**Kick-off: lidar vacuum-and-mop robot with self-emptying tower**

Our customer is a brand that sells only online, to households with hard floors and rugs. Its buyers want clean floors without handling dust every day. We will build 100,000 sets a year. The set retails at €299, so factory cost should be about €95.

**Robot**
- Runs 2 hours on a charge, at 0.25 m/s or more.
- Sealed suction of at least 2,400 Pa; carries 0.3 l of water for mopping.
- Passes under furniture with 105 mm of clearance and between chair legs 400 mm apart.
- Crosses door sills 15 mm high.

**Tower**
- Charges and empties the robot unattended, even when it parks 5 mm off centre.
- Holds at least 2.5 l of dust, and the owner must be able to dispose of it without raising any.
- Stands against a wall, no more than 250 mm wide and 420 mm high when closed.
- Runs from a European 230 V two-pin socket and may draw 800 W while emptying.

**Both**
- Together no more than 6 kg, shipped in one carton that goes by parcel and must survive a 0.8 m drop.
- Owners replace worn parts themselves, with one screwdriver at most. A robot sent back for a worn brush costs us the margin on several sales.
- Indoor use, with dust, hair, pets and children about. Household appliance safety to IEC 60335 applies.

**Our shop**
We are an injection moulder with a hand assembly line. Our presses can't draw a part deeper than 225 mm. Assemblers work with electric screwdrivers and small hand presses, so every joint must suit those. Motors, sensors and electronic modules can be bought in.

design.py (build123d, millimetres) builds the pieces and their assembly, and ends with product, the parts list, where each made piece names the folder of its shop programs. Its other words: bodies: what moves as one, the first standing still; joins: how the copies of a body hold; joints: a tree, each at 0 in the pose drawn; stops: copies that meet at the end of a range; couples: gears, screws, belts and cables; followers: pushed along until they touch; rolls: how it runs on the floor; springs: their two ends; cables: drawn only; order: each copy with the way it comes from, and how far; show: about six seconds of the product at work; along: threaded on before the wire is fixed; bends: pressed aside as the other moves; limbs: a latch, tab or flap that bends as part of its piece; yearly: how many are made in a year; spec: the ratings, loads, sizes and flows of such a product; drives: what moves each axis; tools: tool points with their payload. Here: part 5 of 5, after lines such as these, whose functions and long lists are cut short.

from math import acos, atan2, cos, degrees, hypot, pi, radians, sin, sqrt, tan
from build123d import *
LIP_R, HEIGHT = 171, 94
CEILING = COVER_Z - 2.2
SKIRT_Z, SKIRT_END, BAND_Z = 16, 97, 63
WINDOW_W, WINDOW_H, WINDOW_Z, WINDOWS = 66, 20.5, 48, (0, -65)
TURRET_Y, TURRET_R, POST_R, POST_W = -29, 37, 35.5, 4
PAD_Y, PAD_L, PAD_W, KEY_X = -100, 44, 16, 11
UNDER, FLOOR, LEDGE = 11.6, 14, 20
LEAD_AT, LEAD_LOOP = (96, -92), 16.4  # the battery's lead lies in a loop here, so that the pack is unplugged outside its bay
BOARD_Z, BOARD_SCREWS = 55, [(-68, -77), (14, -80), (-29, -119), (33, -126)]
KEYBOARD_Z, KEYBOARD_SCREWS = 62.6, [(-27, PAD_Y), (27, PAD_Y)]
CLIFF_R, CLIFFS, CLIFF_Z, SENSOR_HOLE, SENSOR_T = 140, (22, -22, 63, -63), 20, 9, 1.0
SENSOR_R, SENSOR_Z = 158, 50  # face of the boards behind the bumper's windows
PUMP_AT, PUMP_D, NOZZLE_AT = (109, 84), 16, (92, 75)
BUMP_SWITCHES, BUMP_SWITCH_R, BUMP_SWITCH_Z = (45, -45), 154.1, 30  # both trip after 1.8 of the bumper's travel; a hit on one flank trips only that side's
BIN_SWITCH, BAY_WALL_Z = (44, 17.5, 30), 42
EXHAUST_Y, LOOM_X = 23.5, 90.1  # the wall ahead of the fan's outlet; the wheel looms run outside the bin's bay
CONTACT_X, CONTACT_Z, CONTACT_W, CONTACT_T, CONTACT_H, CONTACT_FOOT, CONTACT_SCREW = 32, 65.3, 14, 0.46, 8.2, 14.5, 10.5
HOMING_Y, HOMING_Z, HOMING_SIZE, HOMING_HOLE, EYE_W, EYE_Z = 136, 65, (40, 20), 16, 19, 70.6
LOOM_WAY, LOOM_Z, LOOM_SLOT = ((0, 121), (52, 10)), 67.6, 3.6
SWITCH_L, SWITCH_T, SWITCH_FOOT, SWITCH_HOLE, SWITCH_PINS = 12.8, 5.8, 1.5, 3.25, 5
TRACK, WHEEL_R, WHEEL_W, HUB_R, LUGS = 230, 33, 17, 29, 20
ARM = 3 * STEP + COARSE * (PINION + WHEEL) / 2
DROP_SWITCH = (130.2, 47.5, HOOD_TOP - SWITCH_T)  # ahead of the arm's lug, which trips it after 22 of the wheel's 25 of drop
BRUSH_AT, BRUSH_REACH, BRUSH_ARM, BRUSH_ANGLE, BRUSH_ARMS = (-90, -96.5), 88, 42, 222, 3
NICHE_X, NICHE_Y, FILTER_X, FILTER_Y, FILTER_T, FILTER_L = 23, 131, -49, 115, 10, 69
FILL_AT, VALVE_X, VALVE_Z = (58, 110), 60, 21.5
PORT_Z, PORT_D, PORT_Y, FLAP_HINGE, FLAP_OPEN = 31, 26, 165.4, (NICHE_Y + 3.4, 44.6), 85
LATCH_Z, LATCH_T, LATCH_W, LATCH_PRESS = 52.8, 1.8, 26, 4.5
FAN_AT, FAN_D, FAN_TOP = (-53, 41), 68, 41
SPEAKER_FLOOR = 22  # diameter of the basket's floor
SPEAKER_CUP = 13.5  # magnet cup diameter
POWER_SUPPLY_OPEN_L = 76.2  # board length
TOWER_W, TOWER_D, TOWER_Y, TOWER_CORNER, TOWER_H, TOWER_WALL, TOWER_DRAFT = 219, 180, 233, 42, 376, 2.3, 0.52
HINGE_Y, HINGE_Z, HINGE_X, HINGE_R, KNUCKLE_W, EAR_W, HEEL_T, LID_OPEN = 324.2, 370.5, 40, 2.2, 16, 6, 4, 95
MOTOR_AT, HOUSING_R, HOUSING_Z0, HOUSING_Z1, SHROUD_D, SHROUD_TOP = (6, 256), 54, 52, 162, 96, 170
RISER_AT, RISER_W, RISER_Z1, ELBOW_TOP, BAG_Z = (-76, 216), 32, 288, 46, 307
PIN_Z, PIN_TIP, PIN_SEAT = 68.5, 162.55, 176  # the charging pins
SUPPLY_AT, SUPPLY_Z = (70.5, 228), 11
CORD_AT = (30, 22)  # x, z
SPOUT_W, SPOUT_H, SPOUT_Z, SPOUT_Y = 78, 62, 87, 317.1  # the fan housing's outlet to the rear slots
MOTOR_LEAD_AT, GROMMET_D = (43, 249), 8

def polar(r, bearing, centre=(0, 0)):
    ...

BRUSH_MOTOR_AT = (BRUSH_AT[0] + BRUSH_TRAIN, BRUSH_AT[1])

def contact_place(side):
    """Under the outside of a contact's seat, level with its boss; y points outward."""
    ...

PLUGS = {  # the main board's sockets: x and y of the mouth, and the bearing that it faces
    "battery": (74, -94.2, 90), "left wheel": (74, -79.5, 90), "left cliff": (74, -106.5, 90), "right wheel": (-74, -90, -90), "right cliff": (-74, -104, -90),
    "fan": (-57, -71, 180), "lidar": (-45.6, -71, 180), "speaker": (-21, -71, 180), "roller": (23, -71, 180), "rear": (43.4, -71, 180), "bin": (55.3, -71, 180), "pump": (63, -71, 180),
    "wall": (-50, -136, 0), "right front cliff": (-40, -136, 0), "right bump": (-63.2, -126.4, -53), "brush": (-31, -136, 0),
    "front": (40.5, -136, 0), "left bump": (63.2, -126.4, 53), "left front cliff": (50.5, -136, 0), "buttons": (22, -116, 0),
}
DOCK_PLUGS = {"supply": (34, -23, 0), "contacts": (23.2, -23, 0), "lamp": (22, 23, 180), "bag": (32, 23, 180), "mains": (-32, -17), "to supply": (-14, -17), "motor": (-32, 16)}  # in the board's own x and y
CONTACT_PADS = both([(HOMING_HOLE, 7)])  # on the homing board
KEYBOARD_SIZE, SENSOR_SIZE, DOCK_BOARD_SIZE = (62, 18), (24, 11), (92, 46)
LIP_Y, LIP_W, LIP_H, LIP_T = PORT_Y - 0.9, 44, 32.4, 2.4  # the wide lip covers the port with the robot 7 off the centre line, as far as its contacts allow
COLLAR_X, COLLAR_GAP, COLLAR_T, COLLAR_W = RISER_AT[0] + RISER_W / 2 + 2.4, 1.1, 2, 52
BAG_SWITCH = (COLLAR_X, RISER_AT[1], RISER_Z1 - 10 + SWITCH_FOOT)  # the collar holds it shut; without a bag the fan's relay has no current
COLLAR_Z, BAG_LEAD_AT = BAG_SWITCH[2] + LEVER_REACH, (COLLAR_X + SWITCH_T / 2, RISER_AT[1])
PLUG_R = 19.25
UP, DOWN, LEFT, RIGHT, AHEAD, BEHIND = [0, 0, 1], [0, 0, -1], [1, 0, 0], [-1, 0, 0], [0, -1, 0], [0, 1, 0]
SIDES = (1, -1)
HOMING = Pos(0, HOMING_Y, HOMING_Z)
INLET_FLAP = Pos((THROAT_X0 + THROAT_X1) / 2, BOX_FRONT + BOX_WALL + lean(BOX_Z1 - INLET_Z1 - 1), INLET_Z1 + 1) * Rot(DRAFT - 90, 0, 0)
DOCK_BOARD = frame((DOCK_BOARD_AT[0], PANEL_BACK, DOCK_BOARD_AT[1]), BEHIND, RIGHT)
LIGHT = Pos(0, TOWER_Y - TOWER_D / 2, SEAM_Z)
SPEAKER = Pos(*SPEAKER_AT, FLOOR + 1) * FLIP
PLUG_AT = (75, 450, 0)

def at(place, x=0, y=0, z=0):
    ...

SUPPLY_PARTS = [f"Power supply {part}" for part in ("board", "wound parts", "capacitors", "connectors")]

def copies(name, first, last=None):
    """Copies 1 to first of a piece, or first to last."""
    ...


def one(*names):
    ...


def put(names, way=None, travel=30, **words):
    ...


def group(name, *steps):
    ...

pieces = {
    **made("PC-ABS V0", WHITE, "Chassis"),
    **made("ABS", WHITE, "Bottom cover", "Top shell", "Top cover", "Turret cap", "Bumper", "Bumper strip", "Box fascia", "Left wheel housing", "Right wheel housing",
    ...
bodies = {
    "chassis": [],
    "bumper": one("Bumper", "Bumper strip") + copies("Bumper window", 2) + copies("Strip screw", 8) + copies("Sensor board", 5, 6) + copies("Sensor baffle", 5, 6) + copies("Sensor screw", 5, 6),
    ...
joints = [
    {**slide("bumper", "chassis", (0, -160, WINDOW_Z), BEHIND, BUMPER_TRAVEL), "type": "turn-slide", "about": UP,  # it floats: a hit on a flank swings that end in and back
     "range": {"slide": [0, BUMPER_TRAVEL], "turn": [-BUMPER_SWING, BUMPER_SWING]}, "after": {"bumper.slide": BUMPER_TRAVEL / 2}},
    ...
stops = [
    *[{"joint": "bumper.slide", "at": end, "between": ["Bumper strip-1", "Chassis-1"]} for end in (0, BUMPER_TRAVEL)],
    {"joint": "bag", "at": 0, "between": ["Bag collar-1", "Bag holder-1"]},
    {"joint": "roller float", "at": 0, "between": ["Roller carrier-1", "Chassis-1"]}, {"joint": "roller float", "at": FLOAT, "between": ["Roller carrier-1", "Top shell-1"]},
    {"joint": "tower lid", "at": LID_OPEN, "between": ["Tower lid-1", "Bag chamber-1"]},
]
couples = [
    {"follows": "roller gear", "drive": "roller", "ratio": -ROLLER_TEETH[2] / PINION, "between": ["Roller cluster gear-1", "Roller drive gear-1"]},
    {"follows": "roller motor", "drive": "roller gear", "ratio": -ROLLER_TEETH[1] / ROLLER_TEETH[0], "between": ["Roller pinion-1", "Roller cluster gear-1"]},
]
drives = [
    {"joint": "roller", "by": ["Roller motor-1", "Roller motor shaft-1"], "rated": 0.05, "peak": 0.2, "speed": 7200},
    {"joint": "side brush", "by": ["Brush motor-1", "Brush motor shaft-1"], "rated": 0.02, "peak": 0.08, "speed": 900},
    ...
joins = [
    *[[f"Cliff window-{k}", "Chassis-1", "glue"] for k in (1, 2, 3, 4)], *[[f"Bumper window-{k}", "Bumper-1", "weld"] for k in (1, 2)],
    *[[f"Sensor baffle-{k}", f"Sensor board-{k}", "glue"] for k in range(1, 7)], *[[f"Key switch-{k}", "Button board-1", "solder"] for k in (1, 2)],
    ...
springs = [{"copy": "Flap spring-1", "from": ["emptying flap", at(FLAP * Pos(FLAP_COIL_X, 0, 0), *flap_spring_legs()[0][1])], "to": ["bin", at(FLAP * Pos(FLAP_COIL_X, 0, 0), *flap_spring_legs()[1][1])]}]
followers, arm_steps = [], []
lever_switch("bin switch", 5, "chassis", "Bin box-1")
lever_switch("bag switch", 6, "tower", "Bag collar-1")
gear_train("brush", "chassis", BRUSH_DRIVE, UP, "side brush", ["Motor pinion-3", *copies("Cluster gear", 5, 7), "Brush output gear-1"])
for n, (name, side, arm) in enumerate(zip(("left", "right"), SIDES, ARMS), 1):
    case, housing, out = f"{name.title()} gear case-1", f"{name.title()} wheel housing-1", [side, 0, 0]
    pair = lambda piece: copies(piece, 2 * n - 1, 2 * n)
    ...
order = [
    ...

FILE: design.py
    group("tower", put("Sole-1"), put(copies("Foot", 4), DOWN), put("Elbow gasket-1", UP), put("@panel", AHEAD), put(copies("Panel screw", 2), BEHIND, 12),
          put("Elbow-1", path=[[0, 0, 8], [0, 5, 0], [0, 0, 42], [0, 10, 0], [0, 0, 90]]), put(copies("Elbow screw", 3), UP, 130), put("Riser gasket-1", UP), put("Mouth-1", AHEAD, 50),
          put(one(*SUPPLY_PARTS), UP, 60), put(copies("Supply screw", 4), UP, 60), put("@fan housing", UP, 70), put(copies("Fan housing screw", 4), UP, 130), put("Lower mount-1", UP, 130),
          put(one("Vacuum motor", "Vacuum motor rotor"), UP, 130), put("Upper mount-1", UP), put("@lower shell", path=[[0, 0, 9], [0, 1.5, 0], [0, 0, 181]]), put(copies("Sole screw", 4), DOWN), put("Cord bush-1", BEHIND),
          put("@exhaust cover", BEHIND), put(copies("Exhaust cover screw", 2), BEHIND),
          put("@upper shell", UP, 130), put(copies("Chamber screw", 4), UP, 210), put("Motor filter-1", UP, 210), put(one("Dust bag", "Bag collar"), UP, 200),
          put("@lid", UP), put("Hinge pin-1", RIGHT, 32), put("Hinge pin-2", LEFT, 32), put("Mains plug-1", UP)),
    put("@tower", BEHIND, 100),
]

# Rails
#   Battery, 14.4 V, 3 A running and 6 A at all peaks together: through its protection board and a 10 A plug to the main board's power switch, a P-FET.
#     The left key or the tower's 24 V closes that switch, and the controller holds it; switched off, the robot draws under 0.1 mA.
#   Charge, 16.8 V, 0.6 A: a BQ24650 from the two rear contacts. It needs no controller, revives a flat pack, and watches the pack's thermistor.
#   5 V, 2 A: AP63205 from the switched 14.4 V, for pump, voice and, through a load switch, the lidar.  3.3 V, 0.8 A: AMS1117, for both processors, encoders and sensors.
#   230 V, 3.4 A: the cord to the dock board, with a T5A fuse for the vacuum motor and a T1A for the supply.  24 V, 0.65 A of 1.25: the tower's supply, for dock board and charging pins.
# Drivers and inputs, all on the main board's keyed sockets (PLUGS), each reached by the cable of that name
#   wheel motors: a DRV8870 each, limited to 1 A; their Hall encoders and drop switches share the socket.
#   roller: a DRV8870, limited to 2.2 A, on a 3 A socket; its shunt senses jams and carpet.  side brush, pump: a low-side AO3400A with a freewheel diode each; a shunt senses a tangled side brush.
#   fan: its own driver, with PWM and tacho lines.  lidar: motor PWM, and a serial line to the mapping processor.  speaker: PAM8302A.
#   four cliff sensors, front and wall sensor: analogue inputs, read with their lamps pulsed on and off.  two bump switches, bin switch, two keys: digital inputs.
#   rear: the homing board's two receivers and its lamp, which calls for emptying, and the charging contacts.
#   vacuum motor: a 12 A relay on the dock board (DOCK_PLUGS), with the bag switch in series with its coil.
# Such a robot has no stop button: a key, a drop switch, the bin switch or a cliff sensor makes the controller switch all drivers off.

def cable(d, finish, *way, aside=0.0):
    """A cable along corners that are rounded to three diameters. A body's name among them holds for the corners after it.

    aside: how far it runs beside that way, as one core of a ribbon that starts flat.
    """
    corners = []
    for item in way:
        if isinstance(item, str):
            body = item
        else:
            corners.append((body, Vector(item)))
    headings = [(b - a).normalized() for (_, a), (_, b) in zip(corners, corners[1:])]
    side = headings[0].cross(Vector(BEHIND if abs(headings[0].Z) > 0.9 else UP)).normalized() * aside
    through = [(corners[0][0], corners[0][1] + side, headings[0])]
    for (body, corner), before, after in zip(corners[1:-1], headings, headings[1:]):
        reach = max((3.1 * d + abs(aside)) * tan(radians(before.get_angle(after)) / 2), 1.5)
        turned = side.rotate(Axis((0, 0, 0), before.cross(after)), before.get_angle(after))
        through += [(body, corner - before * reach + side, before), (body, corner + after * reach + turned, after)]
        side = turned
    through.append((corners[-1][0], corners[-1][1] + side, headings[-1]))
    return {"d": d, "finish": finish, "through": [[body, [round(v, 2) for v in point], [round(v, 3) for v in heading]] for body, point, heading in through]}


def ribbon(cores, d, *way):
    return [cable(d, finish, *way, aside=(k - (cores - 1) / 2) * d) for k, finish in enumerate((RED, LOOM, "yellow rubber", "blue rubber")[:cores])]


def from_plug(name, reach, aside=0.0):
    """A cable's first two corners: at a socket of the main board, and straight out from it."""
    *mouth, bearing = PLUGS[name]
    start, z = polar(aside, bearing + 90, mouth), BOARD_Z + 3.8
    return "chassis", (*start, z), (*polar(reach, bearing, start), z)


def from_dock(name, reach, aside=0.0):
    x, y, bearing = DOCK_PLUGS[name]
    return "tower", *[at(DOCK_BOARD, *polar(out, bearing, (x + aside, y)), 4.5) for out in (-4, reach)]


def around(r, bearing, z):
    return (*polar(r, bearing), z)


RED, LOOM, TUBE, LOFT = "red rubber", "black rubber", "clear", CEILING - 3.5  # the looms run under the deck, beside the bin's bay
BRUSH_TABS = [(BRUSH_MOTOR_AT[0] + s * 9.5, BRUSH_AT[1], 47) for s in SIDES]
SUPPLY_ENDS = [SUPPLY_AT[1] + s * (POWER_SUPPLY_OPEN_L / 2 - 3) for s in (-1, 1)]
cables = [
    cable(2.6, RED, "chassis", (PLUGS["battery"][0] - 5, PLUGS["battery"][1], 60), (82, PLUGS["battery"][1], 60),
          *[(LEAD_AT[0], LEAD_AT[1] + s * LEAD_LOOP / 2, z) for s, z in ((1, 60), (1, UNDER + 2.4), (-1, UNDER + 2.4), (-1, UNDER + 22))]),
    cable(1.2, RED, *from_plug("roller", 8, -0.6), "roller float", (23.6, -63, 39.2), (37.2, -67.3, 39.2)),
    cable(1.2, LOOM, *from_plug("roller", 10, 0.6), (22.4, -50, 45), "roller float", (22.4, -47.4, 30.8), (37.2, -47.4, 30.8)),
    *ribbon(4, 0.9, *from_plug("fan", 12), (-72, -45, 56), (-72, -8, 56), (-55, 13, 56), (-55, 13, FAN_TOP)),
    *ribbon(2, 0.8, *from_plug("speaker", 6), (-21, -65, 34), *[at(SPEAKER, 0, -(SPEAKER_FLOOR + SPEAKER_CUP) / 4, -z) for z in (10, 3.9)]),
    cable(1, RED, *from_plug("brush", 6, 0.6), (-30.4, -142, 49.5), (-38.6, -122, 49.5), (-38.6, -106, 49.5), BRUSH_TABS[0]),
    cable(1, LOOM, *from_plug("brush", 6, -0.6), (-31.6, -142, 49.5), (-40, -122, 49.5), (-40, -106, 49.5), BRUSH_TABS[1]),
    *ribbon(2, 1, *from_plug("pump", 12), (100.6, -34, 60.5), (100.6, 45, 62), (PUMP_AT[0], 54, 62), (PUMP_AT[0], PUMP_AT[1] - 6, 62), (PUMP_AT[0], PUMP_AT[1] - 6, FLOOR + 30)),
    *ribbon(2, 0.8, *from_plug("bin", 74), (BIN_SWITCH[0], 8, 52), (BIN_SWITCH[0], 8, BIN_SWITCH[2] + 3), (BIN_SWITCH[0], BIN_SWITCH[1] - SWITCH_PINS, BIN_SWITCH[2] + 3)),
    # the top's three leads, each with a service loop that lets the top be lifted by 90 or more
    *ribbon(4, 0.7, *from_plug("lidar", 8), (-45.6, -63, 66.6), (-45.6, -126, 66.6), (-54, -126, 66.6), (-54, -52, 66.6), (-51, -52, 55), (-51, TURRET_Y - 12, 55)),
    *ribbon(4, 0.7, *from_plug("buttons", 15), (22, -131, KEYBOARD_Z + 3.7), (68, -131, KEYBOARD_Z + 3.7), (68, -118, KEYBOARD_Z + 3.7), (0, -118, KEYBOARD_Z + 3.7), (0, PAD_Y - KEYBOARD_SIZE[1] / 2, KEYBOARD_Z + 3.7)),
    cable(2.4, LOOM, *from_plug("rear", 24), (83, -47, 65), (83, 2, 65), (56, 2, LOOM_Z), (*LOOM_WAY[0], LOOM_Z), (0, HOMING_Y - HOMING_SIZE[1] / 2, LOOM_Z)),
    *[cable(1.2, finish, "chassis", at(HOMING, *spot, SENSOR_T + 0.6), at(contact_place(s), -4.5 * s, -CONTACT_SCREW - 1, 0.9)) for s, spot, finish in zip(SIDES, CONTACT_PADS, (RED, LOOM))],
    *ribbon(4, 0.7, *from_plug("front", 6), (34, -142, 41), (18, -143, 41), "bumper", (0, -144, 40.5), (0, 2.5 - SENSOR_R, 40.5), (0, 2.5 - SENSOR_R, SENSOR_Z - SENSOR_SIZE[1] / 2)),
    *ribbon(4, 0.7, *from_plug("wall", 8), around(152.6, -28, 52), around(152.6, -36, 48), around(152, -46, 44), around(146, -54, 42), "bumper", around(146, -60, 38),
            around(SENSOR_R - 2.5, WINDOWS[1], 38), around(SENSOR_R - 2.5, WINDOWS[1], SENSOR_Z - SENSOR_SIZE[1] / 2)),
    # water, from the tank's socket through the pump to the nozzle over the mop
    cable(3.4, TUBE, "chassis", (VALVE_X, 13, VALVE_Z + 9), (VALVE_X, 13, 52), (80, 14, 52), (99, 39, 52), (100, 60, 60.5), (PUMP_AT[0] - 4, PUMP_AT[1], 60.5), (PUMP_AT[0] - 4, PUMP_AT[1], FLOOR + 35)),
    cable(3.4, TUBE, "chassis", (PUMP_AT[0] + 4, PUMP_AT[1], FLOOR + 35), (PUMP_AT[0] + 4, PUMP_AT[1], 64.5), (*NOZZLE_AT, 64.5), (*NOZZLE_AT, FLOOR + 7)),
    # tower
    cable(6, "white rubber", "tower", (PLUG_AT[0], PLUG_AT[1] - 62, PLUG_R), (PLUG_AT[0], 370, PLUG_R), (CORD_AT[0], 346, CORD_AT[1]), (CORD_AT[0], 196, CORD_AT[1]), (CORD_AT[0], 196, 74)),
    cable(3.5, LOOM, "tower", (14, 187, 74), (14, 187, 59), (48, 187, 59), (SUPPLY_AT[0], SUPPLY_ENDS[0], 50), (SUPPLY_AT[0], SUPPLY_ENDS[0], SUPPLY_Z + 11)),
    cable(3.5, LOOM, "tower", (40, 190, 113), (70, 190, 113), (76, 202, 44), (*MOTOR_LEAD_AT, 39), (*MOTOR_LEAD_AT, 64), (MOTOR_LEAD_AT[0], 253, 75.6)),
    *ribbon(2, 1, *from_dock("bag", 16), (BAG_LEAD_AT[0], 192, 139), (BAG_LEAD_AT[0], 192, 70), (*BAG_LEAD_AT, 70), (*BAG_LEAD_AT, BAG_SWITCH[2] - SWITCH_PINS)),
    *ribbon(2, 1.4, *from_dock("supply", 17), (84, 183, 57), (84, 205, 46), (SUPPLY_AT[0], SUPPLY_ENDS[1], 46), (SUPPLY_AT[0], SUPPLY_ENDS[1], SUPPLY_Z + 11)),
    cable(1.6, LOOM, *from_dock("contacts", 16, 1.2), (-CONTACT_X, 178, 58), (-CONTACT_X, 178, PIN_Z - 2.5)),
    cable(1.6, RED, *from_dock("contacts", 13, -1.2), (-8, 178, 58), (CONTACT_X, 178, 58), (CONTACT_X, 178, PIN_Z - 2.5)),  # plus meets the robot's left contact
    *ribbon(2, 1, *from_dock("lamp", 40), (70, 184.5, 160), (70, 158, 144), at(LIGHT, 0, 6.2, -28), at(LIGHT, 0, 6.2, -10.4)),
]
for name, s in zip(("left", "right"), SIDES):
    mouth_r, pins_r = CLIFF_R - SENSOR_SIZE[1] / 2, BUMP_SWITCH_R - SWITCH_PINS
    cables += [
        cable(2.8, LOOM, *from_plug(f"{name} wheel", 10 + 5 * (s < 0)), (s * LOOM_X, -50, LOFT - 1), (s * LOOM_X, 30, LOFT - 1), (s * 92.2, 44, 61), f"{name} suspension", (s * 92.2, ARM, 59), (s * 92.2, ARM, WHEEL_R + 11.7)),
        *ribbon(2, 0.8, *from_plug(f"{name} wheel", 15 + 3 * (s < 0), -4.4 * s), (s * LOOM_X, -56, LOFT + 2), (s * LOOM_X, 30, LOFT + 2), (s * 99, DROP_SWITCH[1] - SWITCH_PINS + 0.6, LOFT + 1),
                (s * (DROP_SWITCH[0] - 5.4), DROP_SWITCH[1] - SWITCH_PINS + 0.6, LOFT + 0.5)),
        *ribbon(4, 0.7, *from_plug(f"{name} cliff", 18), (s * 119, -84, 56), around(mouth_r - 5, s * CLIFFS[2], 54), around(mouth_r - 5, s * CLIFFS[2], 22.5), around(mouth_r, s * CLIFFS[2], 22.5)),
        *ribbon(4, 0.7, *from_plug(f"{name} front cliff", 6), (PLUGS[f"{name} front cliff"][0], -142, 47), around(mouth_r - 4.6, s * CLIFFS[0], 44),
                around(mouth_r - 4.6, s * CLIFFS[0], 22.5), around(mouth_r, s * CLIFFS[0], 22.5)),
        *ribbon(2, 0.8, *from_plug(f"{name} bump", 12), around(152, s * 35, 57), around(pins_r - 3.4, s * BUMP_SWITCHES[0], 55), around(pins_r - 3.4, s * BUMP_SWITCHES[0], 33), around(pins_r, s * BUMP_SWITCHES[0], 33)),
    ]

product = {
    "name": "Lidar vacuum-and-mop robot with self-emptying tower",
    "yearly": 100000,
    "pieces": pieces, "bodies": bodies, "joins": joins, "joints": joints, "stops": stops, "couples": couples, "followers": followers, "springs": springs, "drives": drives, "cables": cables, "order": order,
    "limbs": [{"name": "latch", "of": "Box fascia-1", "box": [[-LATCH_W / 2 - 0.3, NICHE_Y + 4, LATCH_Z - 1], [LATCH_W / 2 + 0.3, 167, BAND_Z + 2]], "at": [0, NICHE_Y + 4, LATCH_Z + 1], "axis": RIGHT, "range": [0, LATCH_PRESS]},
              {"name": "inlet flap", "of": "Inlet flap-1", "box": [[-20, 0, -1], [20, 20, 2]], "at": at(INLET_FLAP, 0, 0, 0.25), "axis": LEFT, "range": [0, 70]}],
    "bends": [["Bumper spring-1", "Bumper-1"], ["Inlet seal-1", "Bin box-1"], ["Brush tuft-2", "Caster roller-1"], *[[c, "Roller bristles-1"] for c in copies("Brush tuft", BRUSH_ARMS)]],
    "rolls": {"along": AHEAD, "wheels": [["left wheel", "Tyre-1"], ["right wheel", "Tyre-2"], ["caster roll", "Caster roller-1"]]},
    "tools": [{"on": "Bin box-1", "at": [58, 90, 37], "payload_kg": 0.32}],
    "show": [
        {"move": {"roll": 300, "docking": 300, "inlet flap": 70, "lidar": 1080, "suction fan": 1440, "roller": 1080, "side brush": 720}, "seconds": 2.2},
        {"move": {"roll": 0, "docking": 0, "lidar": 2160, "suction fan": 2880, "roller": 2160, "side brush": 1440}, "seconds": 2.2},
        {"move": {"tower fan": 720, "emptying flap": FLAP_OPEN}, "light": True, "seconds": 0.6},
        {"move": {"emptying flap": 0, "inlet flap": 0, "tower lid": LID_OPEN}, "seconds": 0.9},
        {"move": {"tower lid": 0}, "seconds": 0.6},
    ],
    "spec": {"grams": 5400, "size": [2 * LIP_R, None, TOWER_H], "volts": 230, "watts": 788, "run_hours": 2,
             "flows": [{"of": "air", "in": [0, LIP_Y + 4, PORT_Z], "out": [COLLAR_X + 12, RISER_AT[1], BAG_Z], "bore": 25},  # emptying: mouth, elbow, riser, bag
                       {"of": "air", "in": [FILTER_X - 20, 100, 50], "out": [FAN_AT[0], FAN_AT[1], FAN_TOP + 4], "bore": 10},  # cleaning: filter, duct, fan; it blows out of the right-hand vents
                       {"of": "air", "in": [MOTOR_AT[0] + 43, MOTOR_AT[1], 110], "out": [0, SPOUT_Y - 12, SPOUT_Z], "bore": 10}]},  # the tower's exhaust: motor, spout, filter
}
